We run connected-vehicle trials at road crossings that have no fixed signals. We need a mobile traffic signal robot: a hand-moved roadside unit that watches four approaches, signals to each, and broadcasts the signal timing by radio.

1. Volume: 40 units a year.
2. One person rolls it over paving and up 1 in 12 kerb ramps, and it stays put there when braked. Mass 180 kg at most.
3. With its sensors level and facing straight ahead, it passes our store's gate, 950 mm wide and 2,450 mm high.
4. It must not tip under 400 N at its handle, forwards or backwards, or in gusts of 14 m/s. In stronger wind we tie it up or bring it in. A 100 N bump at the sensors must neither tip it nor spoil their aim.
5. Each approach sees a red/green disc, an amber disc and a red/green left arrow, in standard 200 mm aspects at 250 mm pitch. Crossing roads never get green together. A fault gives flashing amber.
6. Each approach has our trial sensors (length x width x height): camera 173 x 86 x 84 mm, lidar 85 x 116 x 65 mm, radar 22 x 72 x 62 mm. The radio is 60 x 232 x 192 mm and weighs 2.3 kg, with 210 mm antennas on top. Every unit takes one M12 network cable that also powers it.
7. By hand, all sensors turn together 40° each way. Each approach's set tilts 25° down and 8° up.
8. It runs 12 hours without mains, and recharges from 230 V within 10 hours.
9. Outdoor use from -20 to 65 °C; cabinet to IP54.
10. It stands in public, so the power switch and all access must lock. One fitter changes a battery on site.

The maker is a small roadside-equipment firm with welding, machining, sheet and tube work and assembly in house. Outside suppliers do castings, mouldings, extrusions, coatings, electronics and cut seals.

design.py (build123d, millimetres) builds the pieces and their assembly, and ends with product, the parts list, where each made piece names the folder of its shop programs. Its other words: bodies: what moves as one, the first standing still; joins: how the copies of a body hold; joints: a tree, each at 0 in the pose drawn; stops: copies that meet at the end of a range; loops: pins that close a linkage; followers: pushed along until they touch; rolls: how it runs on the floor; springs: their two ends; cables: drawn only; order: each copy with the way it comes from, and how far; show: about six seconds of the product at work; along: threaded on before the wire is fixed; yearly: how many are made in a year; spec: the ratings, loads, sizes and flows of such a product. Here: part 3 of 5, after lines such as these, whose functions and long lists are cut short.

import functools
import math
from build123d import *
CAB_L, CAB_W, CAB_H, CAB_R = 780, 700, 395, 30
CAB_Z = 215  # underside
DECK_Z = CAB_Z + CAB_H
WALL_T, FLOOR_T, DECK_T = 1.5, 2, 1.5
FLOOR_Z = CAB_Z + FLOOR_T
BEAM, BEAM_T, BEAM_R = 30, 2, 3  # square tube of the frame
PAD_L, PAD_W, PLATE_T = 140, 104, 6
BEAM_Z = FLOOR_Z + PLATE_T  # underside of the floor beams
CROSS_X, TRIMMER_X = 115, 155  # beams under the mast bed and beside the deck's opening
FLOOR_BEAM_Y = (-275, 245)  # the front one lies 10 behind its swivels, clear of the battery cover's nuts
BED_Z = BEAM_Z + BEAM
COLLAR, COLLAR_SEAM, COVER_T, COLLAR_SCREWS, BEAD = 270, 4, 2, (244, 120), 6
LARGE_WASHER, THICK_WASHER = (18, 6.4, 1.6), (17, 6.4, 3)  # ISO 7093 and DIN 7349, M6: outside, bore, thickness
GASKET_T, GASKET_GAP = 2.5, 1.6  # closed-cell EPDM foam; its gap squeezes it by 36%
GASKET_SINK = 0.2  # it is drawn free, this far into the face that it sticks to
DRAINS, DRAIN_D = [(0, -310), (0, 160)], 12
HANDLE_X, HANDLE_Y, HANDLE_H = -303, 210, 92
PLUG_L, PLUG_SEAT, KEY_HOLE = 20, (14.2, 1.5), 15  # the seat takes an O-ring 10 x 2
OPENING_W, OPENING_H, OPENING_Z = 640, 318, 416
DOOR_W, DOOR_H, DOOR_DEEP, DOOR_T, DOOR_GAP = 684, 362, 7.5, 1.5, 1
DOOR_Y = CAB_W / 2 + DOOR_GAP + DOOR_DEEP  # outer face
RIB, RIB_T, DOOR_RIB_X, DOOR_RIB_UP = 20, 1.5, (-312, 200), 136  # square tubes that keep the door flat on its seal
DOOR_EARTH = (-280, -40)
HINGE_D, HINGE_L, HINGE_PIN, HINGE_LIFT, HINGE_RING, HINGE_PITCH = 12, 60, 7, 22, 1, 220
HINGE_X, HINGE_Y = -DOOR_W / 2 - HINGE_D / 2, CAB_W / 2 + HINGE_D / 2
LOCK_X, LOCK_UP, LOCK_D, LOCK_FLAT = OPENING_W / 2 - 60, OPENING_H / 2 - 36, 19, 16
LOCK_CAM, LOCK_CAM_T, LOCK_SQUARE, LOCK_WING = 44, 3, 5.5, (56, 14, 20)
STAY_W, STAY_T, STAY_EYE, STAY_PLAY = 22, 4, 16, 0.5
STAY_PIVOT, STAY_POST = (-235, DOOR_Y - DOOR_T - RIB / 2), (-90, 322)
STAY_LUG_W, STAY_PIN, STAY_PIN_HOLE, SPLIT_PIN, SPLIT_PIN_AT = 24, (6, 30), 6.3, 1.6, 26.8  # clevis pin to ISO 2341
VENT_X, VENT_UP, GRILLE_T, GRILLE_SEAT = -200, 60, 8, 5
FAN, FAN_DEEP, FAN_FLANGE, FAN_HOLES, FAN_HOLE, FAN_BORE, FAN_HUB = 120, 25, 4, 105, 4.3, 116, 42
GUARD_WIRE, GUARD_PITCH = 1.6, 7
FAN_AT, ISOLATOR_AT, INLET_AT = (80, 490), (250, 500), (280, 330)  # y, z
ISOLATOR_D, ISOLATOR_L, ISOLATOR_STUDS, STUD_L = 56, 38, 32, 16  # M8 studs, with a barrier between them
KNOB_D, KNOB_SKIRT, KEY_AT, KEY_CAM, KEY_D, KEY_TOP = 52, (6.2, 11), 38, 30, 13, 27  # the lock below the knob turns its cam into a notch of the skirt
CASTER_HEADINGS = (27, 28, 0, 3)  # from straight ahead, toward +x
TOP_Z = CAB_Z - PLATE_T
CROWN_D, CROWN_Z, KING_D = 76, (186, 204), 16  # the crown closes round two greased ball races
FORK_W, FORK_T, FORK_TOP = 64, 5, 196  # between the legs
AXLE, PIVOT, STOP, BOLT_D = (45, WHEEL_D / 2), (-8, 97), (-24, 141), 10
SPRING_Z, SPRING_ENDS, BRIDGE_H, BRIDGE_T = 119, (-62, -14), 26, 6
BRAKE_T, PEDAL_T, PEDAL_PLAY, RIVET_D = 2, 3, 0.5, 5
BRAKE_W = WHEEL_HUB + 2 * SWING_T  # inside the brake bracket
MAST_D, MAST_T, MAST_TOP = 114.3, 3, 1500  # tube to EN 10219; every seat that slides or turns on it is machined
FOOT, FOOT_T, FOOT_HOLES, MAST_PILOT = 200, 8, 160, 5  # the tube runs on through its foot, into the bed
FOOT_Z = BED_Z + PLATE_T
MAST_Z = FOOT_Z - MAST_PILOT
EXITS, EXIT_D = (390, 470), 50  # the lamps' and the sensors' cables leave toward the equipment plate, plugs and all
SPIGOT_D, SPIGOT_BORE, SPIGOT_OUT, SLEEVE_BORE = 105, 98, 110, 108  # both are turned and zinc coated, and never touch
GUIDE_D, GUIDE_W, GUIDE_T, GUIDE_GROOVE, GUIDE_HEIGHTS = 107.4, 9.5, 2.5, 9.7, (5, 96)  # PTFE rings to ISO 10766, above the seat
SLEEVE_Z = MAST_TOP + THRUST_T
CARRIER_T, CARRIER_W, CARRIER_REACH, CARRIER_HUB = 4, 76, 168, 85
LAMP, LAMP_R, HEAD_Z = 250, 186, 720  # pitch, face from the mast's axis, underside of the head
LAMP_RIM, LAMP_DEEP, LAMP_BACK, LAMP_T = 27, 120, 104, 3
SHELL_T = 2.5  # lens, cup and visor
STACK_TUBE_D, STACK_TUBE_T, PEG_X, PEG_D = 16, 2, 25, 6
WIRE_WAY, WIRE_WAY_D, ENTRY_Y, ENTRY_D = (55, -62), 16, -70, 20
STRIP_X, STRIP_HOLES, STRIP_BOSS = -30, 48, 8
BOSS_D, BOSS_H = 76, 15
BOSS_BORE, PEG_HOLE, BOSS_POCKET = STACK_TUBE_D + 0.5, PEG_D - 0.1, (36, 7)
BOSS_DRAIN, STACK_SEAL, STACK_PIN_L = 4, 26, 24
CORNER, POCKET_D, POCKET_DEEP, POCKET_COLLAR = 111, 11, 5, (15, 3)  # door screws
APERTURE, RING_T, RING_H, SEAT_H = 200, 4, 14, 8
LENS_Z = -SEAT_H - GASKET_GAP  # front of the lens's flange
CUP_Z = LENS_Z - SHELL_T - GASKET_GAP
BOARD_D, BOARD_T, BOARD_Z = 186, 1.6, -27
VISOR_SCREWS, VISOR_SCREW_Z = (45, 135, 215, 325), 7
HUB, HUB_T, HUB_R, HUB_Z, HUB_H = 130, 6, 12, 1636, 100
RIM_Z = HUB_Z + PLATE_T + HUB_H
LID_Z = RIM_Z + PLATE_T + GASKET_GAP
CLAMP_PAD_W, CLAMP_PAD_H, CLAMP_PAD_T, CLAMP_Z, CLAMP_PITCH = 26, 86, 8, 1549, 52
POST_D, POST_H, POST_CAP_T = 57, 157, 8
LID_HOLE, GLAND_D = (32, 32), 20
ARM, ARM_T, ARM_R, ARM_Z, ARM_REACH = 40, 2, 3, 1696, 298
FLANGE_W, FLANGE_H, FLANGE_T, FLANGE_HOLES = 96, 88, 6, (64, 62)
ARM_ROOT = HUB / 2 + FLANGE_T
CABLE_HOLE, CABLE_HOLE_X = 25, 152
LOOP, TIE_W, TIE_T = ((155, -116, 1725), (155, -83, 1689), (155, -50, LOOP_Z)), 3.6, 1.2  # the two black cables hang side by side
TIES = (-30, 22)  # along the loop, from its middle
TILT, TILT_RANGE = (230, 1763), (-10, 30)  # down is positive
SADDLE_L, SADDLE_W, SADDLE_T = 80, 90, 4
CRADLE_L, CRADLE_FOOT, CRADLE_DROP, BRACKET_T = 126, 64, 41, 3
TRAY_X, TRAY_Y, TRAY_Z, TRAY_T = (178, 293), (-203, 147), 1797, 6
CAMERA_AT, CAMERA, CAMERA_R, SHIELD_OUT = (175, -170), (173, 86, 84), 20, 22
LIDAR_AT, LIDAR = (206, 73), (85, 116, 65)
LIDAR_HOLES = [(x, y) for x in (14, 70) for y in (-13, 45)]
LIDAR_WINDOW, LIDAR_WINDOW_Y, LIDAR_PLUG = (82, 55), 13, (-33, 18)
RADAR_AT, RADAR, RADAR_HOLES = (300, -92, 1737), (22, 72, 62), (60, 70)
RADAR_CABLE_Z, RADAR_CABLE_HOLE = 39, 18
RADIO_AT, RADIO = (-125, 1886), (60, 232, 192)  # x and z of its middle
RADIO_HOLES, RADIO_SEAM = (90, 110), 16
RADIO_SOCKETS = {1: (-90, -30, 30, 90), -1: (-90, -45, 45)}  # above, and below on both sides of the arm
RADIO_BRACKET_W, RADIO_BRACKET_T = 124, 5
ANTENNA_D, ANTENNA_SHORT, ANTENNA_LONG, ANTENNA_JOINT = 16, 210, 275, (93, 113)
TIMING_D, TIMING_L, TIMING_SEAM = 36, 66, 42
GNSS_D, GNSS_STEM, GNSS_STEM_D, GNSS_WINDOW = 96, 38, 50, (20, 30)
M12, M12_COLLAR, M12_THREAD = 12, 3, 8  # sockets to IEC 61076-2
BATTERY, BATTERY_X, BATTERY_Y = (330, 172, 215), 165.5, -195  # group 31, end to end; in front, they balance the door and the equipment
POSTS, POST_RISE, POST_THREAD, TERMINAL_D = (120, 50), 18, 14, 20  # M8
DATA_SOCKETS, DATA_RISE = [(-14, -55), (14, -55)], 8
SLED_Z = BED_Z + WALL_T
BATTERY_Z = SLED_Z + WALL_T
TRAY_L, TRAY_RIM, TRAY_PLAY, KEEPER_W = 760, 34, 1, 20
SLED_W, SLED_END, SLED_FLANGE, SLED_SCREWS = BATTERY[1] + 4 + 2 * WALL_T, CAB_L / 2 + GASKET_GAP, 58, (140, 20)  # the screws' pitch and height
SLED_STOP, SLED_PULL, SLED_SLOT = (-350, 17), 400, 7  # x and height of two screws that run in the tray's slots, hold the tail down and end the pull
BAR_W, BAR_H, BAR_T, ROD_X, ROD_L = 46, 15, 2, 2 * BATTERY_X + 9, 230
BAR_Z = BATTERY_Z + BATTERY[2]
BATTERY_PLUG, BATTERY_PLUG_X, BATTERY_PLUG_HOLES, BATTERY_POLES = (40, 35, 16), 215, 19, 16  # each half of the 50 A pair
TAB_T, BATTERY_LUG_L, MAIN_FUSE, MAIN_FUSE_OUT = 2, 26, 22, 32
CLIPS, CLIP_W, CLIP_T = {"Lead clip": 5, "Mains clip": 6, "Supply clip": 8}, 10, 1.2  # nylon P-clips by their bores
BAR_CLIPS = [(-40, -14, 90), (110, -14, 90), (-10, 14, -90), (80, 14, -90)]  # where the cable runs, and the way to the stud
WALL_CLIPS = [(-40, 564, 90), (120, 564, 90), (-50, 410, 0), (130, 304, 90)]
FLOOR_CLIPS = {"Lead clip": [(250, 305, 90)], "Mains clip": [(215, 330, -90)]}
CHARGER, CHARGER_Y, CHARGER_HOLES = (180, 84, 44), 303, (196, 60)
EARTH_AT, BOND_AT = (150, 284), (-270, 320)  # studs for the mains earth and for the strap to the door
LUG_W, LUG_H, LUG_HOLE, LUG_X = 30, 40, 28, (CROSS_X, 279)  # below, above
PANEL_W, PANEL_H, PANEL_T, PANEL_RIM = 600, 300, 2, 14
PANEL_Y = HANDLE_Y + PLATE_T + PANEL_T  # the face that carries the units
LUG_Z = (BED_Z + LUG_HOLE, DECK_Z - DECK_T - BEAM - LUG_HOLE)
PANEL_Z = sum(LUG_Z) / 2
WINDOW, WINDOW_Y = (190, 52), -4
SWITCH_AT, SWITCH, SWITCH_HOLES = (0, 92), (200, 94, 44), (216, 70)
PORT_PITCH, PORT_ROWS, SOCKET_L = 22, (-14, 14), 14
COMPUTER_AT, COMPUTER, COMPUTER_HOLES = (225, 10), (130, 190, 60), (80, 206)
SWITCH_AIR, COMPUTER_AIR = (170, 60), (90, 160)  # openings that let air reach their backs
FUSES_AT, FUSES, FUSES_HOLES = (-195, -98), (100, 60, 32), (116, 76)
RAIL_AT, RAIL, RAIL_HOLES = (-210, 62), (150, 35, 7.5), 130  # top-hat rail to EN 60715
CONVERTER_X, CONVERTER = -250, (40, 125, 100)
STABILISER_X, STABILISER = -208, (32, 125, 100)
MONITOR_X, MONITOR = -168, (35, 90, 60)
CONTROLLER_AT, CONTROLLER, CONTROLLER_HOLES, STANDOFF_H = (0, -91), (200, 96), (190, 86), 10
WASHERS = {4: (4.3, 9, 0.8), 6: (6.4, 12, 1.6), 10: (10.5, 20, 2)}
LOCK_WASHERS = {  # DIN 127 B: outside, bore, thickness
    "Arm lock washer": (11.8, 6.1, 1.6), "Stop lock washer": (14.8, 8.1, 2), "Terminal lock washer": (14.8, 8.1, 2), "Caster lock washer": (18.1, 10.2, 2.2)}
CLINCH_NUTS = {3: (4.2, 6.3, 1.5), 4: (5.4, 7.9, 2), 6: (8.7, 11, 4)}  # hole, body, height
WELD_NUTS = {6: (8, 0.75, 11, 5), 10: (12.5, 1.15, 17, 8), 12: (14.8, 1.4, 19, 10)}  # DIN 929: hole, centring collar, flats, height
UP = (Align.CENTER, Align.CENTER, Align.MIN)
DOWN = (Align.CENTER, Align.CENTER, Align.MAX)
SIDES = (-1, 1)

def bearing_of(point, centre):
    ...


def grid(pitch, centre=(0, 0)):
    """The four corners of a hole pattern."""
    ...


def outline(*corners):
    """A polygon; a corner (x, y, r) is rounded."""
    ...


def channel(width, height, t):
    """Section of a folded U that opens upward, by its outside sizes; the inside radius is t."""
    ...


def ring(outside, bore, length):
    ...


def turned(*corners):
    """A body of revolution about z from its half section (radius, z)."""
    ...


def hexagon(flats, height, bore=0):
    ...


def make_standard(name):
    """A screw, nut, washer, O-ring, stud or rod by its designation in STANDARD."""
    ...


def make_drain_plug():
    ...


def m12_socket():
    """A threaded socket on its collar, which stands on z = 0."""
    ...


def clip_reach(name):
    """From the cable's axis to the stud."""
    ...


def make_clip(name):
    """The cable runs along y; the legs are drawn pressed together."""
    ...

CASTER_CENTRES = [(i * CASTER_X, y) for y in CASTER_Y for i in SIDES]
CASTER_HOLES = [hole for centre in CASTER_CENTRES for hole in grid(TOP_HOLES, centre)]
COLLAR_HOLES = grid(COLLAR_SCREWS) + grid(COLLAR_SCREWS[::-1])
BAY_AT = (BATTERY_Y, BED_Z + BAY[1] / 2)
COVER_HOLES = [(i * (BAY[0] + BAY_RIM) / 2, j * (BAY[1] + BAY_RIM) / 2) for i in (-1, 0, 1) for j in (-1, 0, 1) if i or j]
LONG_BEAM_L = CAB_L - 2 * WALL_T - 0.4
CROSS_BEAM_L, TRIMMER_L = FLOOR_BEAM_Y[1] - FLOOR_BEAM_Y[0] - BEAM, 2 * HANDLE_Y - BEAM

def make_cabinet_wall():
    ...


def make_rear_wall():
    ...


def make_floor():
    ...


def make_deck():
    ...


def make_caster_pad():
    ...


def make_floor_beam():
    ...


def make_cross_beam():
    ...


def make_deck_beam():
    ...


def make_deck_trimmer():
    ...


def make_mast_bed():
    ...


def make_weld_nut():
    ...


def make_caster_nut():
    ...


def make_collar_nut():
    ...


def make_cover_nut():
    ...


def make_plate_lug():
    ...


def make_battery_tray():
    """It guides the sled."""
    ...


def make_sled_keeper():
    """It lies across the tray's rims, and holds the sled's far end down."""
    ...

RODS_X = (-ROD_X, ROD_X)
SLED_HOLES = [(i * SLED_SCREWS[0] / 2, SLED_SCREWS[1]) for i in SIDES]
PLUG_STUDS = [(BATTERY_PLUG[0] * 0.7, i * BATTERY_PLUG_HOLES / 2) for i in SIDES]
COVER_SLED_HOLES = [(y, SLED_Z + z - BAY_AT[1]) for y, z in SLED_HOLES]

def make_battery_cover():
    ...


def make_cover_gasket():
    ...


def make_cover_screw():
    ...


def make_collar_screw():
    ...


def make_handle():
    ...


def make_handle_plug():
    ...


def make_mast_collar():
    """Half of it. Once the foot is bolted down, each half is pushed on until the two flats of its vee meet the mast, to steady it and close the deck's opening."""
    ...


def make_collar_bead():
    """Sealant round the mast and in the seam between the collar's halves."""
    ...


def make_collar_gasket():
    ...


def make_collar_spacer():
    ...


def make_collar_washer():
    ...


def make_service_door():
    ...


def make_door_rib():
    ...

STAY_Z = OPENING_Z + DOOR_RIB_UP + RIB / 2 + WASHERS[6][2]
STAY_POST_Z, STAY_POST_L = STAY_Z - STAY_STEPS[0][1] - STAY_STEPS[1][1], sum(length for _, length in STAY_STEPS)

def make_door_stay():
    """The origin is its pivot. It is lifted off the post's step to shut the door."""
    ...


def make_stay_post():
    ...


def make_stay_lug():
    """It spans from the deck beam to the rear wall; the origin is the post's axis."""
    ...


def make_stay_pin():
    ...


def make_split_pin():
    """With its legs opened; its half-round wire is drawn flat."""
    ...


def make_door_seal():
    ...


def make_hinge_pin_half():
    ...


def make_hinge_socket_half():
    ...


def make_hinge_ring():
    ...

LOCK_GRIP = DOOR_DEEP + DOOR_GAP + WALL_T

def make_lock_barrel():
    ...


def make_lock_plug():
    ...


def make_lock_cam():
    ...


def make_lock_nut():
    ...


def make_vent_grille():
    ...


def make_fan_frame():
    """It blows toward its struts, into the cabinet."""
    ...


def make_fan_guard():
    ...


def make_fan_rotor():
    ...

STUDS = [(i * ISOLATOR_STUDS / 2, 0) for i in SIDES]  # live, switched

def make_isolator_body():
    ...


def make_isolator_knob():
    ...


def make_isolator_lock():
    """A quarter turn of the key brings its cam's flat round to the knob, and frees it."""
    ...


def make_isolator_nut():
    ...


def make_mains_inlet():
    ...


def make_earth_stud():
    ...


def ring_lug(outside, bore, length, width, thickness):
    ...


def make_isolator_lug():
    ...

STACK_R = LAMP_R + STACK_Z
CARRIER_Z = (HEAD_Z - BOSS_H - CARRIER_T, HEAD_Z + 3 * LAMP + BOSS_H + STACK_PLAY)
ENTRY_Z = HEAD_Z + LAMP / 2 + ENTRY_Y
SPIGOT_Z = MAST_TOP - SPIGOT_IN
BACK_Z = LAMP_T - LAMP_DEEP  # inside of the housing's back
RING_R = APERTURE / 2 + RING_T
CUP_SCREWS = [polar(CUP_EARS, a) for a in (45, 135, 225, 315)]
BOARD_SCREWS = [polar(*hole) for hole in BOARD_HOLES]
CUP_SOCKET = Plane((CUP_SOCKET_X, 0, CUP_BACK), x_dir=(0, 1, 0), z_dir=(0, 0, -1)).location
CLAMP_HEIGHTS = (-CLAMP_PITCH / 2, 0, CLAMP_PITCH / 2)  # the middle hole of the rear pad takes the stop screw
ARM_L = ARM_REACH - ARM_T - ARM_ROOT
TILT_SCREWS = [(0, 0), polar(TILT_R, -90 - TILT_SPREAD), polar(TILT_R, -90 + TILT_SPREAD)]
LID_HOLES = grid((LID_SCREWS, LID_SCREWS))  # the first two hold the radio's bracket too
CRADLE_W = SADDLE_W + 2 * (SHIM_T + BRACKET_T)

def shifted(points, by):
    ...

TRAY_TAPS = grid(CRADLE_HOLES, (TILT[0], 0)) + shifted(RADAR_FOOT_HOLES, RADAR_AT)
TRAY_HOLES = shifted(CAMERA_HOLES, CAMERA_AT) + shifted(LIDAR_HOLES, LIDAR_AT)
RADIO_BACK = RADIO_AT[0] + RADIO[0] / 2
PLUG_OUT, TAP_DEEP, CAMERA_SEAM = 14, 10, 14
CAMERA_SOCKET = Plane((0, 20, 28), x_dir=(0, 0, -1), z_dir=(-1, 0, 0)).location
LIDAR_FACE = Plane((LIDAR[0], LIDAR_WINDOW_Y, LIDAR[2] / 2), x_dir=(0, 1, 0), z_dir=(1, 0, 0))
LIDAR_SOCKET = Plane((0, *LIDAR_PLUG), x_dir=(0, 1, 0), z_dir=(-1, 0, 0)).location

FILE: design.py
def make_lidar_body():
    length, width, height = LIDAR
    with BuildPart() as body:
        Box(length, width, height, align=(Align.MIN, Align.CENTER, Align.MIN))
        chamfer(body.edges().filter_by(Axis.Y).group_by(Axis.Z)[-1].sort_by(Axis.X)[0], 10)
        with BuildSketch(*[Plane.XZ.offset(i * width / 2) for i in SIDES]):
            with Locations((length / 2, height / 2)):
                with GridLocations(12, 0, 11, 1):
                    Rectangle(2 * length, 4, rotation=-45)
                Rectangle(length - 10, height - 14, mode=Mode.INTERSECT)
        extrude(amount=2, both=True, mode=Mode.SUBTRACT)  # slanting cooling fins
        with BuildSketch(LIDAR_FACE):
            RectangleRounded(*LIDAR_WINDOW, 2)
        extrude(amount=-3, mode=Mode.SUBTRACT)
        with Locations(LIDAR_SOCKET):
            add(m12_socket())
        with Locations(*LIDAR_HOLES):
            Cylinder(2, TAP_DEEP, align=UP, mode=Mode.SUBTRACT)
    return body.part


def make_lidar_window():
    with BuildPart() as window:
        with BuildSketch(LIDAR_FACE.offset(-3)):
            RectangleRounded(*LIDAR_WINDOW, 2)
        extrude(amount=2.5)
    return window.part


RADAR_PLUG, RADAR_BASE = (11, 0, RADAR[2] / 2 + 28), 9
RADAR_SOCKET = Plane((3.5, 0, RADAR_CABLE_Z), z_dir=(-1, 0, 0)).location


def make_radar():
    """The origin is the middle of its back."""
    with BuildPart() as radar:
        with BuildSketch(Plane.YZ):
            RectangleRounded(*RADAR[1:], 6)
        extrude(amount=RADAR[0])
        fillet(radar.edges().group_by(Axis.X)[-1], 3)
        with BuildSketch(Plane.YZ):
            with Locations(*grid(RADAR_HOLES)):
                SlotOverall(16, 11, rotation=90)
        extrude(amount=RADAR_BASE)
        with BuildSketch(Plane.YZ.offset(RADAR_BASE + 1)):
            Rectangle(2 * RADAR[1], 2 * RADAR[2])
            RectangleRounded(RADAR[1] - 1.6, RADAR[2] - 1.6, 5.2, mode=Mode.SUBTRACT)
        extrude(amount=1, mode=Mode.SUBTRACT)  # seam of the radome
        with BuildSketch(Plane.YZ):
            with GridLocations(0, 8, 1, 6):
                Rectangle(RADAR[1] + 3, 2)
        extrude(amount=RADAR_BASE)  # ribs
        with Locations(RADAR_PLUG):
            Box(15, 24, 29, align=DOWN)
        with Locations(RADAR_SOCKET):
            add(m12_socket())
        with BuildSketch(Plane.YZ):
            with Locations(*grid(RADAR_HOLES)):
                Circle(2)
        extrude(amount=RADAR_BASE, mode=Mode.SUBTRACT)
    return radar.part


RADIO_SOCKET, COAX_SOCKET = [Plane((RADIO[0] / 2, y, z), z_dir=(1, 0, 0)).location for y, z in ((72, -50), (-72, 10))]  # on its back
SOCKET_D, SOCKET_DEEP = 12, 8
RADIO_ENDS = [(y, way) for way, row in RADIO_SOCKETS.items() for y in row]


def make_radio_unit():
    """The origin is its middle."""
    depth, width, height = RADIO
    with BuildPart() as radio:
        with BuildSketch(Plane.YZ):
            RectangleRounded(width, height, 12)
        extrude(amount=depth / 2, both=True)
        chamfer(radio.edges().group_by(Axis.X)[0], 10)
        with BuildSketch(Plane.YZ.offset(RADIO_SEAM - depth / 2)):
            Rectangle(2 * width, 2 * height)
            RectangleRounded(width - 2, height - 2, 11, mode=Mode.SUBTRACT)
        extrude(amount=1.5, mode=Mode.SUBTRACT)  # seam of the cover
        with BuildSketch(Plane.YZ):
            with Locations(*grid(RADIO_HOLES)):
                Circle(3)
        extrude(amount=depth / 2, mode=Mode.SUBTRACT)
        with Locations(RADIO_SOCKET):
            add(m12_socket())
        with Locations(COAX_SOCKET):
            Cylinder(8, PLUG_OUT, align=UP)
        with Locations(*[(0, y, way * (height - SOCKET_DEEP - 2) / 2) for y, way in RADIO_ENDS]):
            Cylinder(SOCKET_D / 2, SOCKET_DEEP + 2, mode=Mode.SUBTRACT)
    return radio.part


def antenna(d, length):
    """A glass-fibre antenna on its coupling nut."""
    stud, nut = SOCKET_D / 2, 9
    return turned((0, -SOCKET_DEEP), (stud, -SOCKET_DEEP), (stud, 0), (nut, 0), (nut, 3), (nut + 1, 3), (nut + 1, 15), (nut, 15), (nut, 20), (d / 2, 22),
                  (d / 2, length - 12), (d / 2 + 0.6, length - 12), (d / 2 + 0.6, length, 2), (0, length))


def make_rod_antenna():
    return antenna(ANTENNA_D, ANTENNA_SHORT)


def make_long_antenna():
    return antenna(ANTENNA_D, ANTENNA_LONG)


def make_antenna_sleeve():
    """The rubber sleeve over the long antenna's joint."""
    (start, end), bore = ANTENNA_JOINT, ANTENNA_D / 2 - 0.1
    return turned((bore, start), (bore + 1.5, start, 1), (bore + 1.5, end, 1), (bore, end))


def make_timing_antenna():
    with BuildPart() as timing:
        add(antenna(TIMING_D, TIMING_L))
        with Locations((0, 0, TIMING_SEAM)):
            add(ring(TIMING_D + 2, TIMING_D - 1.6, 1), mode=Mode.SUBTRACT)  # seam of the radome
    return timing.part


def make_satellite_stem():
    with BuildPart() as stem:
        add(turned((0, -8), (6, -8), (6, 0), (GNSS_STEM_D / 2, 0), (GNSS_STEM_D / 2, GNSS_STEM), (0, GNSS_STEM)))
        with Locations((0, 4, GNSS_STEM)):
            Box(GNSS_WINDOW[0], GNSS_STEM_D, GNSS_WINDOW[1], align=(Align.CENTER, Align.MAX, Align.MAX), mode=Mode.SUBTRACT)  # the lead goes in here
    return stem.part


def make_satellite_antenna():
    return turned((0, 0), (GNSS_D / 2 - 8, 0), (GNSS_D / 2, 5, 3), (GNSS_D / 2 - 6, 14, 10), (14, 22, 40), (0, 22))


# ================================================================ equipment, as bought: it stands on z = 0
EAR_T = 4


def eared_box(size, holes):
    """A case on a base plate that reaches out to its fixing holes."""
    with BuildPart() as case:
        with BuildSketch():
            RectangleRounded(size[0], size[1], 3)
        extrude(amount=size[2])
        chamfer(case.edges().group_by(Axis.Z)[-1], 1.5)
        with BuildSketch():
            RectangleRounded(max(size[0], holes[0] + 14), max(size[1], holes[1] + 14), 3)
            with Locations(*set(grid(holes))):
                Circle(2.25, mode=Mode.SUBTRACT)
        extrude(amount=EAR_T)
    return case.part


def sockets(places, way, d=14):
    """Round sockets that stand out from the given points."""
    return [Solid.make_cylinder(d / 2, SOCKET_L, Plane(place, z_dir=way)) for place in places]


def make_battery():
    length, width, height = BATTERY
    with BuildPart() as battery:
        with BuildSketch():
            RectangleRounded(length, width, 8)
        extrude(amount=height)
        chamfer(battery.edges().group_by(Axis.Z)[-1], 3)
        with Locations(*[(i * POSTS[0], POSTS[1], height + POST_RISE) for i in SIDES]):
            Cylinder(TERMINAL_D / 2, POST_RISE, align=DOWN)
            Cylinder(4, POST_THREAD, align=DOWN, mode=Mode.SUBTRACT)
        with Locations(*[(x, y, height) for x, y in DATA_SOCKETS]):
            Cylinder(7, DATA_RISE, align=UP)
    return battery.part


def make_main_fuse():
    """A fuse under its cap, on a tab that is screwed to the plus post."""
    with BuildPart() as fuse:
        add(ring_lug(20, 8.4, MAIN_FUSE_OUT, 18, TAB_T))
        with Locations((MAIN_FUSE_OUT, 0, 0)):
            Box(MAIN_FUSE, MAIN_FUSE, MAIN_FUSE, align=UP)
    return fuse.part


def make_charger_fuse():
    return make_main_fuse()


def make_terminal_boot():
    """It grips the post, whose top is z = 0, and covers the screw and the tab up to the fuse."""
    post, reach = 0.97 * TERMINAL_D / 2, MAIN_FUSE_OUT - MAIN_FUSE / 2
    with BuildPart() as boot:
        add(turned((0, 16), (post + 2, 16, 4), (post + 2, -POST_RISE), (0, -POST_RISE)))
        with Locations((0, 0, 9)):
            Box(reach, TERMINAL_D + 2, 13, align=(Align.MIN, Align.CENTER, Align.MAX))
        with Locations((0, 0, 14)):
            Cylinder(post, 14 + POST_RISE, align=DOWN, mode=Mode.SUBTRACT)
        with Locations((0, 0, 7)):
            Box(reach, TERMINAL_D - 1.5, 7 + POST_RISE, align=(Align.MIN, Align.CENTER, Align.MAX), mode=Mode.SUBTRACT)
    return boot.part


def connector_half():
    """Its leads come in at x = 0."""
    length, width, height = BATTERY_PLUG
    with BuildPart() as half:
        Box(length, width, height, align=(Align.MIN, Align.CENTER, Align.MIN))
        fillet(half.edges().filter_by(Axis.X), 3)
        with Locations(*PLUG_STUDS):
            Cylinder(1.8, height, align=UP, mode=Mode.SUBTRACT)
    return half.part


def make_battery_plug():
    return connector_half()


def make_supply_plug():
    return connector_half()


CHARGER_SOCKETS = [(CHARGER[0] / 2, y, 28) for y in (-14, 0, 14)]  # minus, plus, mains


def make_charger():
    with BuildPart() as charger:
        add(eared_box(CHARGER, CHARGER_HOLES))
        with Locations((0, 0, CHARGER[2])):
            with GridLocations(0, 10, 1, 7):
                Box(CHARGER[0] - 20, 5, 10, mode=Mode.SUBTRACT)
        add(sockets(CHARGER_SOCKETS, (1, 0, 0), 11))
    return charger.part


PORTS = [Pos((k - 3.75 + n / 2) * PORT_PITCH, y, SWITCH[2]) for n, y in enumerate(PORT_ROWS) for k in range(8)]
TAKEN_PORTS = [port for k, port in enumerate(sorted(PORTS, key=lambda port: port.position.X)) if k not in (13, 14)]  # twelve sensors, the radio, the computer
SWITCH_FEED = (-SWITCH[0] / 2, 10, 28)


def make_network_switch():
    with BuildPart() as switch:
        add(eared_box(SWITCH, SWITCH_HOLES))
        with Locations(*PORTS):
            add(m12_socket())
        add(sockets([SWITCH_FEED], (-1, 0, 0)))
    return switch.part


COMPUTER_PORTS = [(-COMPUTER[0] / 2, y, 30) for y in (25, -10, -45, -80)]  # network, the batteries' RS-485, supply, the controller's RS-485


def make_computer():
    with BuildPart() as computer:
        add(eared_box(COMPUTER, COMPUTER_HOLES))
        with Locations((0, 0, COMPUTER[2])):
            with GridLocations(10, 0, 12, 1):
                Box(6, COMPUTER[1], 28, mode=Mode.SUBTRACT)
        add(sockets(COMPUTER_PORTS, (-1, 0, 0)))
    return computer.part


FUSED_WAYS = [(x, FUSES[1] / 2, 20) for x in (-40, -24, -8, 8, 24, 40)]
FUSE_FEEDS = [(-FUSES[0] / 2, y, 20) for y in (14, -14)]  # plus, minus


def make_fuse_block():
    with BuildPart() as block:
        add(eared_box(FUSES, FUSES_HOLES))
        with Locations((0, 0, FUSES[2])):
            with GridLocations(16, 0, 6, 1):
                Box(5, 19, 8, align=UP)  # blade fuses
        add(sockets(FUSED_WAYS, (0, 1, 0), 8))
        add(sockets(FUSE_FEEDS, (-1, 0, 0), 12))
    return block.part


def make_rail():
    length, width, height = RAIL
    half = [(13.5, 0), (13.5, height - 1), (width / 2, height - 1), (width / 2, height), (12.5, height), (12.5, 1)]
    with BuildPart() as rail:
        with BuildSketch(Plane.YZ):
            add(outline(*half, *[(-y, z) for y, z in half[::-1]]))
        extrude(amount=length / 2, both=True)
        with GridLocations(RAIL_HOLES, 0, 2, 1):
            Cylinder(2.6, 1, align=UP, mode=Mode.SUBTRACT)
    return rail.part


def terminal(size, way):
    """The middle of a rail unit's upper (way 1) or lower terminal."""
    return 0, way * (size[1] / 2 + 8), RAIL[2] + size[2] - 25


def rail_unit(size):
    """A case with a clip that snaps behind both lips of the rail, and a plug-in terminal above and below."""
    lip, top = RAIL[1] / 2, RAIL[2]
    hook = [(lip, top), (lip, top - 1), (lip - 0.6, top - 1), (lip + 0.4, top - 3.5), (lip + 1.5, top - 3.5), (lip + 1.5, top)]
    with BuildPart() as unit:
        with Locations((0, 0, top)):
            Box(*size, align=UP)
        chamfer(unit.edges().filter_by(Axis.X).group_by(Axis.Z)[-1], 6)
        with BuildSketch(Plane.YZ):
            for i in SIDES:
                add(outline(*[(i * y, z) for y, z in hook]))
        extrude(amount=size[0] / 2 - 3, both=True)
        with Locations((0, 0, terminal(size, 1)[2])):
            Box(size[0] - 8, size[1] + 16, 14)
    return unit.part

def make_converter():
    return rail_unit(CONVERTER)


def make_stabiliser():
    return rail_unit(STABILISER)


def make_conflict_monitor():
    return rail_unit(MONITOR)


def make_standoff():
    with BuildPart() as standoff:
        add(hexagon(5.5, STANDOFF_H))
        Cylinder(1.5, 5, align=DOWN)
        with Locations((0, 0, STANDOFF_H)):
            Cylinder(1.5, 6, align=DOWN, mode=Mode.SUBTRACT)
    return standoff.part


CONTROLLER_SCREWS = grid(CONTROLLER_HOLES) + [(0, i * CONTROLLER_HOLES[1] / 2) for i in SIDES]


def make_controller_board():
    with BuildPart() as board:
        with BuildSketch():
            Rectangle(*CONTROLLER)
            with Locations(*CONTROLLER_SCREWS):
                Circle(1.6, mode=Mode.SUBTRACT)
        extrude(amount=BOARD_T)
    return board.part


def make_window_grommet():
    with BuildPart() as trim:
        for z, rim, thick in ((0, 3, 2), (-PANEL_T, 0, PANEL_T), (-PANEL_T - 2, 3, 2)):
            with BuildSketch(Plane.XY.offset(z)):
                RectangleRounded(WINDOW[0] + 2 * rim, WINDOW[1] + 2 * rim, 10 + rim)
                RectangleRounded(WINDOW[0] - 4, WINDOW[1] - 4, 8, mode=Mode.SUBTRACT)
            extrude(amount=thick)
    return trim.part


UNIT_TAPS = grid(SWITCH_HOLES, SWITCH_AT) + grid(COMPUTER_HOLES, COMPUTER_AT) + grid(FUSES_HOLES, FUSES_AT)
RAIL_TAPS = [(RAIL_AT[0] + i * RAIL_HOLES / 2, RAIL_AT[1]) for i in SIDES]
STANDOFF_TAPS = shifted(CONTROLLER_SCREWS, CONTROLLER_AT)
PANEL_HOLES = [(i * x, z - PANEL_Z) for x, z in zip(LUG_X, LUG_Z) for i in SIDES]


def make_equipment_plate():
    with BuildPart() as plate:
        with BuildSketch(Plane.YZ):
            with Locations((0, -PANEL_T)):
                add(channel(PANEL_H, PANEL_RIM, PANEL_T))
        extrude(amount=PANEL_W / 2, both=True)
        with BuildSketch():
            for centre, window in (((0, WINDOW_Y), WINDOW), (SWITCH_AT, SWITCH_AIR), (COMPUTER_AT, COMPUTER_AIR)):
                with Locations(centre):
                    RectangleRounded(*window, 10)
            for holes, d in ((UNIT_TAPS + RAIL_TAPS, CLINCH_NUTS[4][0]), (STANDOFF_TAPS, CLINCH_NUTS[3][0]), (PANEL_HOLES, 8)):
                with Locations(*holes):
                    Circle(d / 2)
        extrude(amount=-PANEL_T, mode=Mode.SUBTRACT)
    return plate.part


# ================================================================ where everything stands
def frame(origin, z, x=None):
    """A place by its origin and the way its z (and x) point; x is level if left out."""
    return Plane(origin, x_dir=x or Vector(0, 0, 1).cross(Vector(z)), z_dir=z).location


def each(frames, *places):
    """The places, once in each of the frames."""
    return [outer * inner for outer in frames for inner in places or [Location()]]


def at(points, z, turn=Location()):
    return [Pos(x, y, z) * turn for x, y in points]


def flank(point, y, way):
    """A place on the side of a caster or a cradle, at (x, z) and y, that faces +y (way 1) or -y."""
    return frame((point[0], y, point[1]), (0, way, 0))


def flanks(points, y):
    return [flank(point, way * y, way) for point in points for way in SIDES]


def clipped(face, clips):
    return [face * Pos(x, y) * Rot(0, 0, way) for x, y, way in clips]


FLIP, ON_EDGE = Rot(180, 0, 0), Rot(90, 0, 0)
QUARTERS = [Rot(0, 0, 90 * k) for k in range(4)]
CASTERS = [Pos(*centre) * Rot(0, 0, turn - 90) for centre, turn in zip(CASTER_CENTRES, CASTER_HEADINGS)]
STACKS = each(QUARTERS, Pos(0, -STACK_R, 0))  # front, right, back, left
LAMPS = each(QUARTERS, *[frame((0, -LAMP_R, HEAD_Z + (k + 0.5) * LAMP), (0, -1, 0)) for k in range(3)])
ARMS = each(QUARTERS, Rot(0, 0, -90))
TILTS = each(ARMS, Pos(TILT[0], 0, TILT[1]))
CAMERAS = each(ARMS, Pos(*CAMERA_AT, TRAY_Z + TRAY_T))
LIDARS = each(ARMS, Pos(*LIDAR_AT, TRAY_Z + TRAY_T))
RADARS = each(ARMS, Pos(*RADAR_AT))
PADS = each(ARMS, frame((MAST_D / 2, 0, CLAMP_Z), (1, 0, 0)))
FLANGES = each(ARMS, frame((HUB / 2, 0, ARM_Z), (1, 0, 0)))
RADIO_PLACE = Pos(RADIO_AT[0], 0, RADIO_AT[1])
SOCKETS = [RADIO_PLACE * Pos(0, y, way * RADIO[2] / 2) * Rot(90 - 90 * way, 0, 0) for y, way in RADIO_ENDS]
DOOR = frame((0, DOOR_Y, OPENING_Z), (0, -1, 0))
LOCKS = [frame((LOCK_X, DOOR_Y, OPENING_Z + i * LOCK_UP), (0, 1, 0), (0, 0, i)) for i in SIDES]
VENT = frame((VENT_X, DOOR_Y, OPENING_Z + VENT_UP), (0, 1, 0))
HINGES = [frame((HINGE_X, CAB_W / 2, OPENING_Z + i * HINGE_PITCH / 2), (0, 1, 0)) for i in SIDES]
INTAKE, ISOLATOR, INLET, BAY_PLACE = [frame((CAB_L / 2, *place), (1, 0, 0)) for place in (FAN_AT, ISOLATOR_AT, INLET_AT, BAY_AT)]
INSIDE = Pos(0, 0, -WALL_T) * FLIP  # from the outer face of a wall to its inner face
PANEL = frame((0, PANEL_Y, PANEL_Z), (0, 1, 0))
BATTERIES = [Pos(i * BATTERY_X, BATTERY_Y, BATTERY_Z) * Rot(0, 0, 90 + 90 * i) for i in SIDES]  # far, near; a post has no opposite pole beside it
MINUS, PLUS = [each(BATTERIES, Pos(i * POSTS[0], POSTS[1], BATTERY[2] + POST_RISE) * Rot(0, 0, 90 + 90 * i)) for i in SIDES]
POST_TOPS = [post for posts in zip(MINUS, PLUS) for post in posts]
TERMINALS = each(POST_TOPS, Pos(0, 0, TAB_T))
RODS = [(x, BATTERY_Y) for x in RODS_X]
BATTERY_PLUG_PLACE = Pos(BATTERY_PLUG_X, BATTERY_Y, BAR_Z + BAR_T)
SUPPLY_PLUG_PLACE = BATTERY_PLUG_PLACE * Pos(2 * BATTERY_PLUG[0], 0, 0) * Rot(0, 0, 180)
LIVE, SWITCHED = each([ISOLATOR], *at(STUDS, -ISOLATOR_L, FLIP))
ISOLATOR_LUGS, CHARGER_FUSE = [LIVE * Pos(0, 0, TAB_T) * Rot(0, 0, 180), SWITCHED * Rot(0, 0, 90)], LIVE * Rot(0, 0, 90)
EARTHS = [Pos(*EARTH_AT, FLOOR_Z), Pos(*BOND_AT, FLOOR_Z), DOOR * Pos(*DOOR_EARTH, DOOR_T) * Rot(0, 0, -90)]
HANDLE_FEET = [(HANDLE_X, i * HANDLE_Y) for i in SIDES]
FOOT_BOLTS, FAN_SCREWS = grid((FOOT_HOLES, FOOT_HOLES)), grid((FAN_HOLES, FAN_HOLES))
UNDER_DECK, FORK_OUT, BRAKE_OUT = DECK_Z - DECK_T, FORK_W / 2 + FORK_T, BRAKE_W / 2 + BRAKE_T
LID_TOP, HEAD_TOP = LID_Z + PLATE_T, HEAD_Z + 3 * LAMP
WHEELS = each(CASTERS, flank(AXLE, 0, 1))
PLUGGED = Pos(0, 0, M12_COLLAR)
SWITCH_PORTS = each([PANEL * Pos(*SWITCH_AT)], *TAKEN_PORTS)
CLAMP_SCREWS = [(0, h) for h in CLAMP_HEIGHTS[::2]]
SLED_STOPS = each([Pos(0, BATTERY_Y, SLED_Z)], *[place * FLIP for place in flanks([SLED_STOP], SLED_W / 2 - WALL_T)])
CLIP_SEATS = [(name, place, sheet) for name, face, clips, sheet in (
    ("Lead clip", Pos(0, BATTERY_Y, BAR_Z + BAR_T), BAR_CLIPS, BAR_T),
    ("Supply clip", frame((CAB_L / 2 - WALL_T, 0, 0), (-1, 0, 0)), [(-y, z, 180 - way) for y, z, way in WALL_CLIPS], WALL_T),
    *[(name, Pos(0, 0, FLOOR_Z), clips, FLOOR_T) for name, clips in FLOOR_CLIPS.items()]) for place in clipped(face, clips)]

PLACES = {
    # cabinet
    "Floor": [Pos(0, 0, CAB_Z)],
    "Cabinet wall": [Pos(0, 0, CAB_Z)],
    "Rear wall": [Pos(0, 0, CAB_Z)],
    "Deck": [Pos(0, 0, UNDER_DECK)],
    "Caster pad": at(CASTER_CENTRES, FLOOR_Z),
    "Floor beam": [frame((-LONG_BEAM_L / 2, y, BEAM_Z + BEAM / 2), (1, 0, 0)) for y in FLOOR_BEAM_Y],
    "Cross beam": [frame((i * CROSS_X, FLOOR_BEAM_Y[0] + BEAM / 2, BEAM_Z + BEAM / 2), (0, 1, 0)) for i in SIDES],
    "Deck beam": [frame((-LONG_BEAM_L / 2, i * HANDLE_Y, UNDER_DECK - BEAM / 2), (1, 0, 0)) for i in SIDES],
    "Deck trimmer": [frame((i * TRIMMER_X, -TRIMMER_L / 2, UNDER_DECK - BEAM / 2), (0, 1, 0)) for i in SIDES],
    "Mast bed": [Pos(0, 0, BED_Z)],
    "Weld nut": at(FOOT_BOLTS, BED_Z, FLIP),
    "Plate lug": [PANEL * Pos(x, y, -PANEL_T - PLATE_T) * Rot(0, 0, 180 * (y > 0)) * Pos(0, -LUG_HOLE, 0) for x, y in PANEL_HOLES],
    "Caster nut": at(CASTER_HOLES, BEAM_Z),
    "Battery tray": [Pos(0, BATTERY_Y, BED_Z)],
    "Sled keeper": [Pos(KEEPER_W / 2 + 2 - TRAY_L / 2, BATTERY_Y, BED_Z + TRAY_RIM)],
    "Drain plug": at(DRAINS, FLOOR_Z),
    "Earth stud": EARTHS,
    "Cover nut": each([BAY_PLACE], *at(COVER_HOLES, -WALL_T, FLIP)),
    "Collar nut": at(COLLAR_HOLES, UNDER_DECK, FLIP),
    "Handle": [Pos(HANDLE_X, 0, DECK_Z)],
    "Handle plug": at(HANDLE_FEET, DECK_Z),
    "Handle seal": at(HANDLE_FEET, DECK_Z + PLUG_SEAT[1] / 2),
    "Handle screw": at(HANDLE_FEET, UNDER_DECK - BEAM_T, FLIP),
    "Collar gasket": [Pos(0, 0, DECK_Z - GASKET_SINK)],
    "Collar spacer": at(COLLAR_HOLES, DECK_Z),
    "Mast collar": each([Pos(0, 0, DECK_Z + GASKET_GAP)], *QUARTERS[::2]),
    "Collar bead": [Pos(0, 0, DECK_Z + GASKET_GAP + COVER_T)],
    "Collar washer": at(COLLAR_HOLES, DECK_Z + GASKET_GAP + COVER_T),
    "Collar screw": at(COLLAR_HOLES, DECK_Z + GASKET_GAP + COVER_T + THICK_WASHER[2]),
    "Clip stud": [place * Pos(clip_reach(name), 0, -sheet) for name, place, sheet in CLIP_SEATS],
    **{clip: [place for name, place, _ in CLIP_SEATS if name == clip] for clip in CLIPS},
    "Clip washer": [place * Pos(clip_reach(name), 0, 2 * CLIP_T) for name, place, _ in CLIP_SEATS],
    "Clip nut": [place * Pos(clip_reach(name), 0, 2 * CLIP_T + WASHERS[4][2]) for name, place, _ in CLIP_SEATS],
    # service door
    "Hinge pin half": HINGES,
    "Hinge ring": HINGES,
    "Hinge socket half": HINGES,
    "Service door": [DOOR],
    "Door rib": [DOOR * frame((DOOR_RIB_X[0], i * DOOR_RIB_UP, DOOR_T + RIB / 2), (1, 0, 0)) for i in SIDES],
    "Door seal": [DOOR * Pos(0, 0, DOOR_T)],
    "Door stay": [Pos(*STAY_PIVOT, STAY_Z) * Rot(0, 0, bearing_of(STAY_POST, STAY_PIVOT))],
    "Stay washer": [Pos(*STAY_PIVOT, STAY_Z - WASHERS[6][2])],
    "Stay pin": [Pos(*STAY_PIVOT, STAY_Z + STAY_T + 0.3)],
    "Split pin": [Pos(*STAY_PIVOT, STAY_Z + STAY_T + 0.3 - SPLIT_PIN_AT)],
    "Stay lug": [Pos(*STAY_POST, STAY_POST_Z + STAY_POST_L)],
    "Stay post": [Pos(*STAY_POST, STAY_POST_Z)],
    "Stay screw": at([STAY_POST], STAY_POST_Z, FLIP),
    "Lock barrel": LOCKS,
    "Lock plug": LOCKS,
    "Lock nut": each(LOCKS, Pos(0, 0, -DOOR_T) * FLIP),
    "Lock cam": each(LOCKS, Pos(0, 0, -LOCK_GRIP) * FLIP),
    "Cam screw": each(LOCKS, Pos(0, 0, -LOCK_GRIP - LOCK_CAM_T) * FLIP),
    "Vent grille": [INTAKE, VENT],
    "Vent screw": each([VENT], *at(FAN_SCREWS, GRILLE_SEAT)),
    "Vent nut": each([VENT], *at(FAN_SCREWS, -DOOR_T, FLIP)),
    # right wall
    "Cover gasket": [BAY_PLACE * Pos(0, 0, -GASKET_SINK)],
    "Cover spacer": each([BAY_PLACE], *at(COVER_HOLES, 0)),
    "Battery cover": [BAY_PLACE * Pos(0, 0, GASKET_GAP)],
    "Cover screw": each([BAY_PLACE], *at(COVER_HOLES, GASKET_GAP + COVER_T)),
    "Fan frame": [INTAKE * INSIDE],
    "Fan rotor": [INTAKE * INSIDE],
    "Fan screw": each([INTAKE], *at(FAN_SCREWS, GRILLE_SEAT)),
    "Fan guard": [INTAKE * INSIDE * Pos(0, 0, FAN_DEEP)],
    "Fan nut": each([INTAKE * INSIDE], *at(FAN_SCREWS, FAN_DEEP + GUARD_WIRE)),
    "Isolator body": [ISOLATOR],
    "Isolator knob": [ISOLATOR],
    "Isolator lock": [ISOLATOR * Pos(0, -KEY_AT)],
    "Isolator nut": [ISOLATOR * INSIDE],
    "Isolator lug": ISOLATOR_LUGS,
    "Charger fuse": [CHARGER_FUSE],
    "Stud nut": [LIVE * Pos(0, 0, 2 * TAB_T), SWITCHED * Pos(0, 0, TAB_T)],
    "Mains inlet": [INLET],
    "Inlet nut": [INLET * INSIDE],
    # batteries and charger
    "Battery sled": [Pos(0, BATTERY_Y, SLED_Z)],
    "Battery rod nut": at(RODS, BATTERY_Z),
    "Sled stop nut": SLED_STOPS,
    "Sled stop screw": each(SLED_STOPS, Pos(0, 0, WELD_NUTS[6][3])),
    "Sled nut": [frame((SLED_END - WALL_T, BATTERY_Y + y, SLED_Z + z), (-1, 0, 0)) for y, z in SLED_HOLES],
    "Sled screw": each([BAY_PLACE], *at(COVER_SLED_HOLES, GASKET_GAP + COVER_T)),
    "Battery": BATTERIES,
    "Battery bar": [Pos(0, BATTERY_Y, BAR_Z)],
    "Battery rod": at(RODS, BATTERY_Z + ROD_L),
    "Battery bar nut": at(RODS, BAR_Z + BAR_T),
    "Plug stud": each([BATTERY_PLUG_PLACE], *at(PLUG_STUDS, -BAR_T)),
    "Battery plug": [BATTERY_PLUG_PLACE],
    "Plug nut": each([BATTERY_PLUG_PLACE], *at(PLUG_STUDS, BATTERY_PLUG[2])),
    "Supply plug": [SUPPLY_PLUG_PLACE],
    "Main fuse": PLUS,
    "Battery lug": MINUS,
    "Terminal boot": POST_TOPS,
    "Terminal lock washer": TERMINALS,
    "Terminal screw": each(TERMINALS, Pos(0, 0, LOCK_WASHERS["Terminal lock washer"][2])),
    "Charger": [Pos(0, CHARGER_Y, FLOOR_Z)],
    "Charger screw": at(grid(CHARGER_HOLES, (0, CHARGER_Y)), CAB_Z, FLIP),
    "Charger nut": at(grid(CHARGER_HOLES, (0, CHARGER_Y)), FLOOR_Z + EAR_T),
    "Earth lug": each(EARTHS, Pos(0, 0, 3)),
    "Earth nut": each(EARTHS, Pos(0, 0, 4)),
    # equipment plate
    "Equipment plate": [PANEL],
    "Unit nut": each([PANEL], *at(UNIT_TAPS + RAIL_TAPS, -PANEL_T, FLIP)),
    "Standoff nut": each([PANEL], *at(STANDOFF_TAPS, -PANEL_T, FLIP)),
    "Window grommet": [PANEL * Pos(0, WINDOW_Y)],
    "Network switch": [PANEL * Pos(*SWITCH_AT)],
    "Computer": [PANEL * Pos(*COMPUTER_AT)],
    "Fuse block": [PANEL * Pos(*FUSES_AT)],
    "Unit screw": each([PANEL], *at(UNIT_TAPS, EAR_T)),
    "Rail": [PANEL * Pos(*RAIL_AT)],
    "Rail screw": each([PANEL], *at(RAIL_TAPS, 1)),
    "Converter": [PANEL * Pos(CONVERTER_X, RAIL_AT[1])],
    "Stabiliser": [PANEL * Pos(STABILISER_X, RAIL_AT[1])],
    "Conflict monitor": [PANEL * Pos(MONITOR_X, RAIL_AT[1])],
    "Standoff": each([PANEL], *at(STANDOFF_TAPS, 0)),
    "Controller board": [PANEL * Pos(*CONTROLLER_AT, STANDOFF_H)],
    "Controller screw": each([PANEL], *at(STANDOFF_TAPS, STANDOFF_H + BOARD_T)),
    "Plate screw": each([PANEL], *at(PANEL_HOLES, 0)),
    # casters
    "Caster plate": at(CASTER_CENTRES, 0),
    "Swivel seal": at(CASTER_CENTRES, CROWN_Z[1]),
    "Caster fork": CASTERS,
    "Fork bolt": each(CASTERS, flank(STOP, -FORK_OUT, -1)),
    "Pivot bolt": each(CASTERS, *flanks([PIVOT], FORK_OUT)),
    "Suspension spring": each(CASTERS, frame((SPRING_ENDS[0], 0, SPRING_Z), (1, 0, 0))),
    "Swing arm": CASTERS,
    "Axle bolt": each(CASTERS, flank(AXLE, -BRAKE_OUT, -1)),
    "Wheel bearings": WHEELS,
    "Wheel centre": WHEELS,
    "Wheel tread": WHEELS,
    "Brake bracket": CASTERS,
    "Brake shoe": CASTERS,
    "Brake spring": CASTERS,
    "Brake pedal": CASTERS,
    "Caster lock washer": at(CASTER_HOLES, TOP_Z, FLIP),
    "Caster bolt": at(CASTER_HOLES, TOP_Z - LOCK_WASHERS["Caster lock washer"][2], FLIP),
    # mast
    "Mast foot": [Pos(0, 0, FOOT_Z)],
    "Mast tube": [Pos(0, 0, MAST_Z)],
    "Mast gusset": each(QUARTERS, Pos(MAST_D / 2, PLATE_T / 2, FOOT_Z + FOOT_T) * ON_EDGE),
    "Mast spigot": [Pos(0, 0, SPIGOT_Z)],
    "Thrust washer": [Pos(0, 0, MAST_TOP)],
    "Guide band": [Pos(0, 0, MAST_TOP + height) for height in GUIDE_HEIGHTS],
    "Head carrier": [Pos(0, 0, z) for z in CARRIER_Z],
    "Foot bolt": at(FOOT_BOLTS, FOOT_Z + FOOT_T),
    "Mast exit grommet": [Pos(0, 0, z) for z in EXITS],
    "Mast entry grommet": each(ARMS, frame((MAST_D / 2, 0, ENTRY_Z), (1, 0, 0))),
    # signal head
    "End boss": each(STACKS, Pos(0, 0, HEAD_Z) * Rot(0, 180, 0), Pos(0, 0, HEAD_TOP)),
    "Stack seal": each(STACKS, Pos(0, 0, HEAD_TOP - GASKET_SINK)),
    "Stack spring": each(STACKS, Pos(0, 0, HEAD_TOP + BOSS_H - BOSS_POCKET[1])),
    "Lower stack pin": each(STACKS, Pos(PEG_X, 0, CARRIER_Z[0])),
    "Upper stack pin": each(STACKS, Pos(PEG_X, 0, HEAD_TOP + 3.5 + STACK_PIN_L) * FLIP),
    "Stack tube": each(STACKS, Pos(0, 0, HEAD_Z - BOSS_H)),
    "Tie rod": each(STACKS, Pos(0, 0, CARRIER_Z[1] + CARRIER_T + 16)),
    "Tie rod washer": each(STACKS, Pos(0, 0, CARRIER_Z[0]) * FLIP, Pos(0, 0, CARRIER_Z[1] + CARRIER_T)),
    "Tie rod nut": each(STACKS, Pos(0, 0, CARRIER_Z[0] - WASHERS[10][2]) * FLIP, Pos(0, 0, CARRIER_Z[1] + CARRIER_T + WASHERS[10][2])),
    "Lamp housing": LAMPS,
    "Lamp entry grommet": each(LAMPS[::3], Pos(0, ENTRY_Y, BACK_Z)),
    "Lamp blanking grommet": each([lamp for k, lamp in enumerate(LAMPS) if k % 3], Pos(0, ENTRY_Y, BACK_Z)),
    "Wire way grommet": each(LAMPS[::3], Pos(WIRE_WAY[0], -LAMP / 2, WIRE_WAY[1]) * ON_EDGE),
    "Wire way cap": each(LAMPS[2::3], Pos(WIRE_WAY[0], LAMP / 2, WIRE_WAY[1]) * Rot(-90, 0, 0)),
    "Terminal strip": each(LAMPS[::3], Pos(STRIP_X, 0, BACK_Z + STRIP_BOSS)),
    "Strip screw": each(LAMPS[::3], *at([(STRIP_X, i * STRIP_HOLES / 2) for i in SIDES], BACK_Z + STRIP_BOSS + 2.5)),
    "Lamp door": LAMPS,
    "Lamp door gasket": each(LAMPS, Pos(0, 0, GASKET_SINK - LAMP_T - GASKET_T)),
    "Lens gasket": each(LAMPS, Pos(0, 0, GASKET_SINK - SEAT_H - GASKET_T), Pos(0, 0, CUP_Z - GASKET_SINK)),
    "Lens": each(LAMPS, Pos(0, 0, LENS_Z)),
    "Lamp cup": LAMPS,
    "Lamp plug": each(LAMPS, CUP_SOCKET * PLUGGED),
    "Disc lamp board": each(LAMPS[0::3], Pos(0, 0, BOARD_Z)),
    "Amber lamp board": each(LAMPS[1::3], Pos(0, 0, BOARD_Z)),
    "Arrow lamp board": each(LAMPS[2::3], Pos(0, 0, BOARD_Z)),
    "Board screw": each(LAMPS, *at(BOARD_SCREWS, BOARD_Z + BOARD_T)),
    "Cup screw": each(LAMPS, *at(CUP_SCREWS, CUP_Z - SHELL_T, FLIP)),
    "Visor": LAMPS,
    "Visor screw": each(LAMPS, *[Rot(0, 0, a) * frame((RING_R + SHELL_T, 0, VISOR_SCREW_Z), (1, 0, 0)) for a in VISOR_SCREWS]),
    "Lamp door screw": each(LAMPS, *at(grid((2 * CORNER, 2 * CORNER)), -POCKET_DEEP)),
    # sensor head
    "Pan sleeve": [Pos(0, 0, SLEEVE_Z)],
    "Clamp pad": PADS[:2] + PADS[3:],
    "Stop pad": [PADS[2]],
    "Pan clamp screw": each(PADS, *at(CLAMP_SCREWS, 20 - (MAST_D - SPIGOT_D) / 2)),
    "Pan lock nut": each(PADS, *at(CLAMP_SCREWS, CLAMP_PAD_T)),
    "Stop lock washer": [PADS[2] * Pos(0, 0, CLAMP_PAD_T)],
    "Pan stop screw": [PADS[2] * Pos(0, 0, CLAMP_PAD_T + LOCK_WASHERS["Stop lock washer"][2])],
    "Hub floor": [Pos(0, 0, HUB_Z)],
    "Hub box": [Pos(0, 0, HUB_Z + PLATE_T)],
    "Hub rim": [Pos(0, 0, RIM_Z)],
    "Lid gasket": [Pos(0, 0, RIM_Z + PLATE_T - GASKET_SINK)],
    "Lid spacer": at(LID_HOLES, RIM_Z + PLATE_T),
    "Hub lid": [Pos(0, 0, LID_Z)],
    "Lid screw": at(LID_HOLES[:2], LID_TOP + RADIO_BRACKET_T) + at(LID_HOLES[2:], LID_TOP),
    "Lid gland": at([LID_HOLE], LID_TOP),
    "Antenna post": [Pos(0, 0, LID_TOP)],
    "Post cap": [Pos(0, 0, LID_TOP + POST_H)],
    "Satellite stem": [Pos(0, 0, LID_TOP + POST_H + POST_CAP_T)],
    "Satellite antenna": [Pos(0, 0, LID_TOP + POST_H + POST_CAP_T + GNSS_STEM)],
    "Radio bracket": [Pos(0, 0, LID_TOP)],
    "Radio unit": [RADIO_PLACE],
    "Radio screw": [frame((RADIO_BACK + RADIO_BRACKET_T, y, z), (1, 0, 0)) for y, z in grid(RADIO_HOLES, (0, RADIO_AT[1]))],
    "Timing antenna": SOCKETS[:1],
    "Rod antenna": SOCKETS[1:4] + SOCKETS[5:6],
    "Long antenna": SOCKETS[4::2],
    "Antenna sleeve": SOCKETS[4::2],
    "Arm flange": FLANGES,
    "Sensor arm": each(FLANGES, Pos(0, 0, FLANGE_T)),
    "Arm cap": each(FLANGES, Pos(0, 0, FLANGE_T + ARM_L)),
    "Arm gusset": each(ARMS, *[Pos(ARM_ROOT, 0, ARM_Z) * Rot(90 * k, 0, 0) * Pos(0, SADDLE_T / 2, ARM / 2) * ON_EDGE for k in range(4)]),
    "Arm grommet": each(ARMS, Pos(CABLE_HOLE_X, 0, ARM_Z - ARM / 2) * FLIP * Rot(0, 0, 90)),
    "Flange grommet": each(FLANGES, Pos(0, 0, FLANGE_T)),
    "Arm lock washer": each(FLANGES, *at(grid(FLANGE_HOLES), FLANGE_T)),
    "Arm screw": each(FLANGES, *at(grid(FLANGE_HOLES), FLANGE_T + LOCK_WASHERS["Arm lock washer"][2])),
    "Tilt saddle": TILTS,
    "Tilt shim": each(TILTS, *flanks([(0, 0)], SADDLE_W / 2)),
    "Tilt cradle": TILTS,
    "Tilt cheek": TILTS,
    "Tilt washer": each(TILTS, *flanks(TILT_SCREWS, CRADLE_W / 2)),
    "Tilt nut": each(TILTS, *[place * FLIP for place in flanks(TILT_SCREWS, SADDLE_W / 2 - SADDLE_T)]),
    "Tilt screw": each(TILTS, *flanks(TILT_SCREWS, CRADLE_W / 2 + WASHERS[6][2])),
    "Sensor tray": each(ARMS, Pos(0, 0, TRAY_Z)),
    "Tray screw": each(ARMS, *at(TRAY_TAPS, TRAY_Z - BRACKET_T, FLIP)),
    "Sensor screw": each(ARMS, *at(TRAY_HOLES, TRAY_Z, FLIP)),
    "Camera body": CAMERAS,
    "Camera bezel": CAMERAS,
    "Camera face": CAMERAS,
    "Camera window": CAMERAS,
    "Camera illuminator": CAMERAS,
    "Camera sunshield": CAMERAS,
    "Lidar body": LIDARS,
    "Lidar window": LIDARS,
    "Radar bracket": RADARS,
    "Radar": RADARS,
    "Radar screw": each(RADARS, *[frame((-BRACKET_T, y, z), (-1, 0, 0)) for y, z in grid(RADAR_HOLES)]),
    "Sensor plug": [unit * socket * PLUGGED for units in zip(CAMERAS, LIDARS) for unit, socket in zip(units, (CAMERA_SOCKET, LIDAR_SOCKET))],
    "Network plug": each(each(RADARS, RADAR_SOCKET) + [RADIO_PLACE * RADIO_SOCKET] + SWITCH_PORTS, PLUGGED),
    "Cable tie": each(ARMS, *[frame(LOOP[1], Vector(LOOP[2]) - Vector(LOOP[0]), (1, 0, 0)) * Pos(0, 0, along) for along in TIES]),
}


def placed(piece, name):
    return [place * piece for place in PLACES[name]]


if __name__ == "__main__":
    assembly = Compound(children=[
        *placed(make_floor(), "Floor"),  # Floor
        *placed(make_cabinet_wall(), "Cabinet wall"),  # Cabinet wall
        *placed(make_rear_wall(), "Rear wall"),  # Rear wall
        *placed(make_deck(), "Deck"),  # Deck
        *placed(make_caster_pad(), "Caster pad"),  # Caster pad
        *placed(make_floor_beam(), "Floor beam"),  # Floor beam
        *placed(make_cross_beam(), "Cross beam"),  # Cross beam
        *placed(make_deck_beam(), "Deck beam"),  # Deck beam
        *placed(make_deck_trimmer(), "Deck trimmer"),  # Deck trimmer
        *placed(make_mast_bed(), "Mast bed"),  # Mast bed
        *placed(make_weld_nut(), "Weld nut"),  # Weld nut
        *placed(make_plate_lug(), "Plate lug"),  # Plate lug
        *placed(make_caster_nut(), "Caster nut"),  # Caster nut
        *placed(make_battery_tray(), "Battery tray"),  # Battery tray
        *placed(make_sled_keeper(), "Sled keeper"),  # Sled keeper
        *placed(make_drain_plug(), "Drain plug"),  # Drain plug
        *placed(make_earth_stud(), "Earth stud"),  # Earth stud
        *placed(make_cover_nut(), "Cover nut"),  # Cover nut
        *placed(make_collar_nut(), "Collar nut"),  # Collar nut
        *placed(make_handle(), "Handle"),  # Handle
        *placed(make_handle_plug(), "Handle plug"),  # Handle plug
        *placed(make_standard("Handle seal"), "Handle seal"),  # Handle seal
        *placed(make_standard("Handle screw"), "Handle screw"),  # Handle screw
        *placed(make_collar_gasket(), "Collar gasket"),  # Collar gasket
        *placed(make_collar_spacer(), "Collar spacer"),  # Collar spacer
        *placed(make_mast_collar(), "Mast collar"),  # Mast collar
        *placed(make_collar_bead(), "Collar bead"),  # Collar bead
        *placed(make_collar_washer(), "Collar washer"),  # Collar washer
        *placed(make_collar_screw(), "Collar screw"),  # Collar screw
        *placed(make_standard("Clip stud"), "Clip stud"),  # Clip stud

        *placed(make_clip("Lead clip"), "Lead clip"),  # Lead clip
        *placed(make_clip("Mains clip"), "Mains clip"),  # Mains clip
        *placed(make_clip("Supply clip"), "Supply clip"),  # Supply clip
        *placed(make_standard("Clip washer"), "Clip washer"),  # Clip washer
        *placed(make_standard("Clip nut"), "Clip nut"),  # Clip nut
        *placed(make_hinge_pin_half(), "Hinge pin half"),  # Hinge pin half
        *placed(make_hinge_ring(), "Hinge ring"),  # Hinge ring
        *placed(make_hinge_socket_half(), "Hinge socket half"),  # Hinge socket half
        *placed(make_service_door(), "Service door"),  # Service door
        *placed(make_door_rib(), "Door rib"),  # Door rib
        *placed(make_door_seal(), "Door seal"),  # Door seal
        *placed(make_door_stay(), "Door stay"),  # Door stay
        *placed(make_standard("Stay washer"), "Stay washer"),  # Stay washer
        *placed(make_stay_pin(), "Stay pin"),  # Stay pin
        *placed(make_split_pin(), "Split pin"),  # Split pin
        *placed(make_stay_lug(), "Stay lug"),  # Stay lug
        *placed(make_stay_post(), "Stay post"),  # Stay post
        *placed(make_standard("Stay screw"), "Stay screw"),  # Stay screw
        *placed(make_lock_barrel(), "Lock barrel"),  # Lock barrel
        *placed(make_lock_plug(), "Lock plug"),  # Lock plug
        *placed(make_lock_nut(), "Lock nut"),  # Lock nut
        *placed(make_lock_cam(), "Lock cam"),  # Lock cam
        *placed(make_standard("Cam screw"), "Cam screw"),  # Cam screw
        *placed(make_vent_grille(), "Vent grille"),  # Vent grille
        *placed(make_standard("Vent screw"), "Vent screw"),  # Vent screw
        *placed(make_standard("Vent nut"), "Vent nut"),  # Vent nut
        *placed(make_cover_gasket(), "Cover gasket"),  # Cover gasket
        *placed(make_standard("Cover spacer"), "Cover spacer"),  # Cover spacer
        *placed(make_battery_cover(), "Battery cover"),  # Battery cover
        *placed(make_cover_screw(), "Cover screw"),  # Cover screw
        *placed(make_fan_frame(), "Fan frame"),  # Fan frame
        *placed(make_fan_rotor(), "Fan rotor"),  # Fan rotor
        *placed(make_standard("Fan screw"), "Fan screw"),  # Fan screw
        *placed(make_fan_guard(), "Fan guard"),  # Fan guard
        *placed(make_standard("Fan nut"), "Fan nut"),  # Fan nut
        *placed(make_isolator_body(), "Isolator body"),  # Isolator body
        *placed(make_isolator_knob(), "Isolator knob"),  # Isolator knob
        *placed(make_isolator_lock(), "Isolator lock"),  # Isolator lock
        *placed(make_isolator_nut(), "Isolator nut"),  # Isolator nut
        *placed(make_isolator_lug(), "Isolator lug"),  # Isolator lug
        *placed(make_charger_fuse(), "Charger fuse"),  # Charger fuse
        *placed(make_standard("Stud nut"), "Stud nut"),  # Stud nut
        *placed(make_mains_inlet(), "Mains inlet"),  # Mains inlet
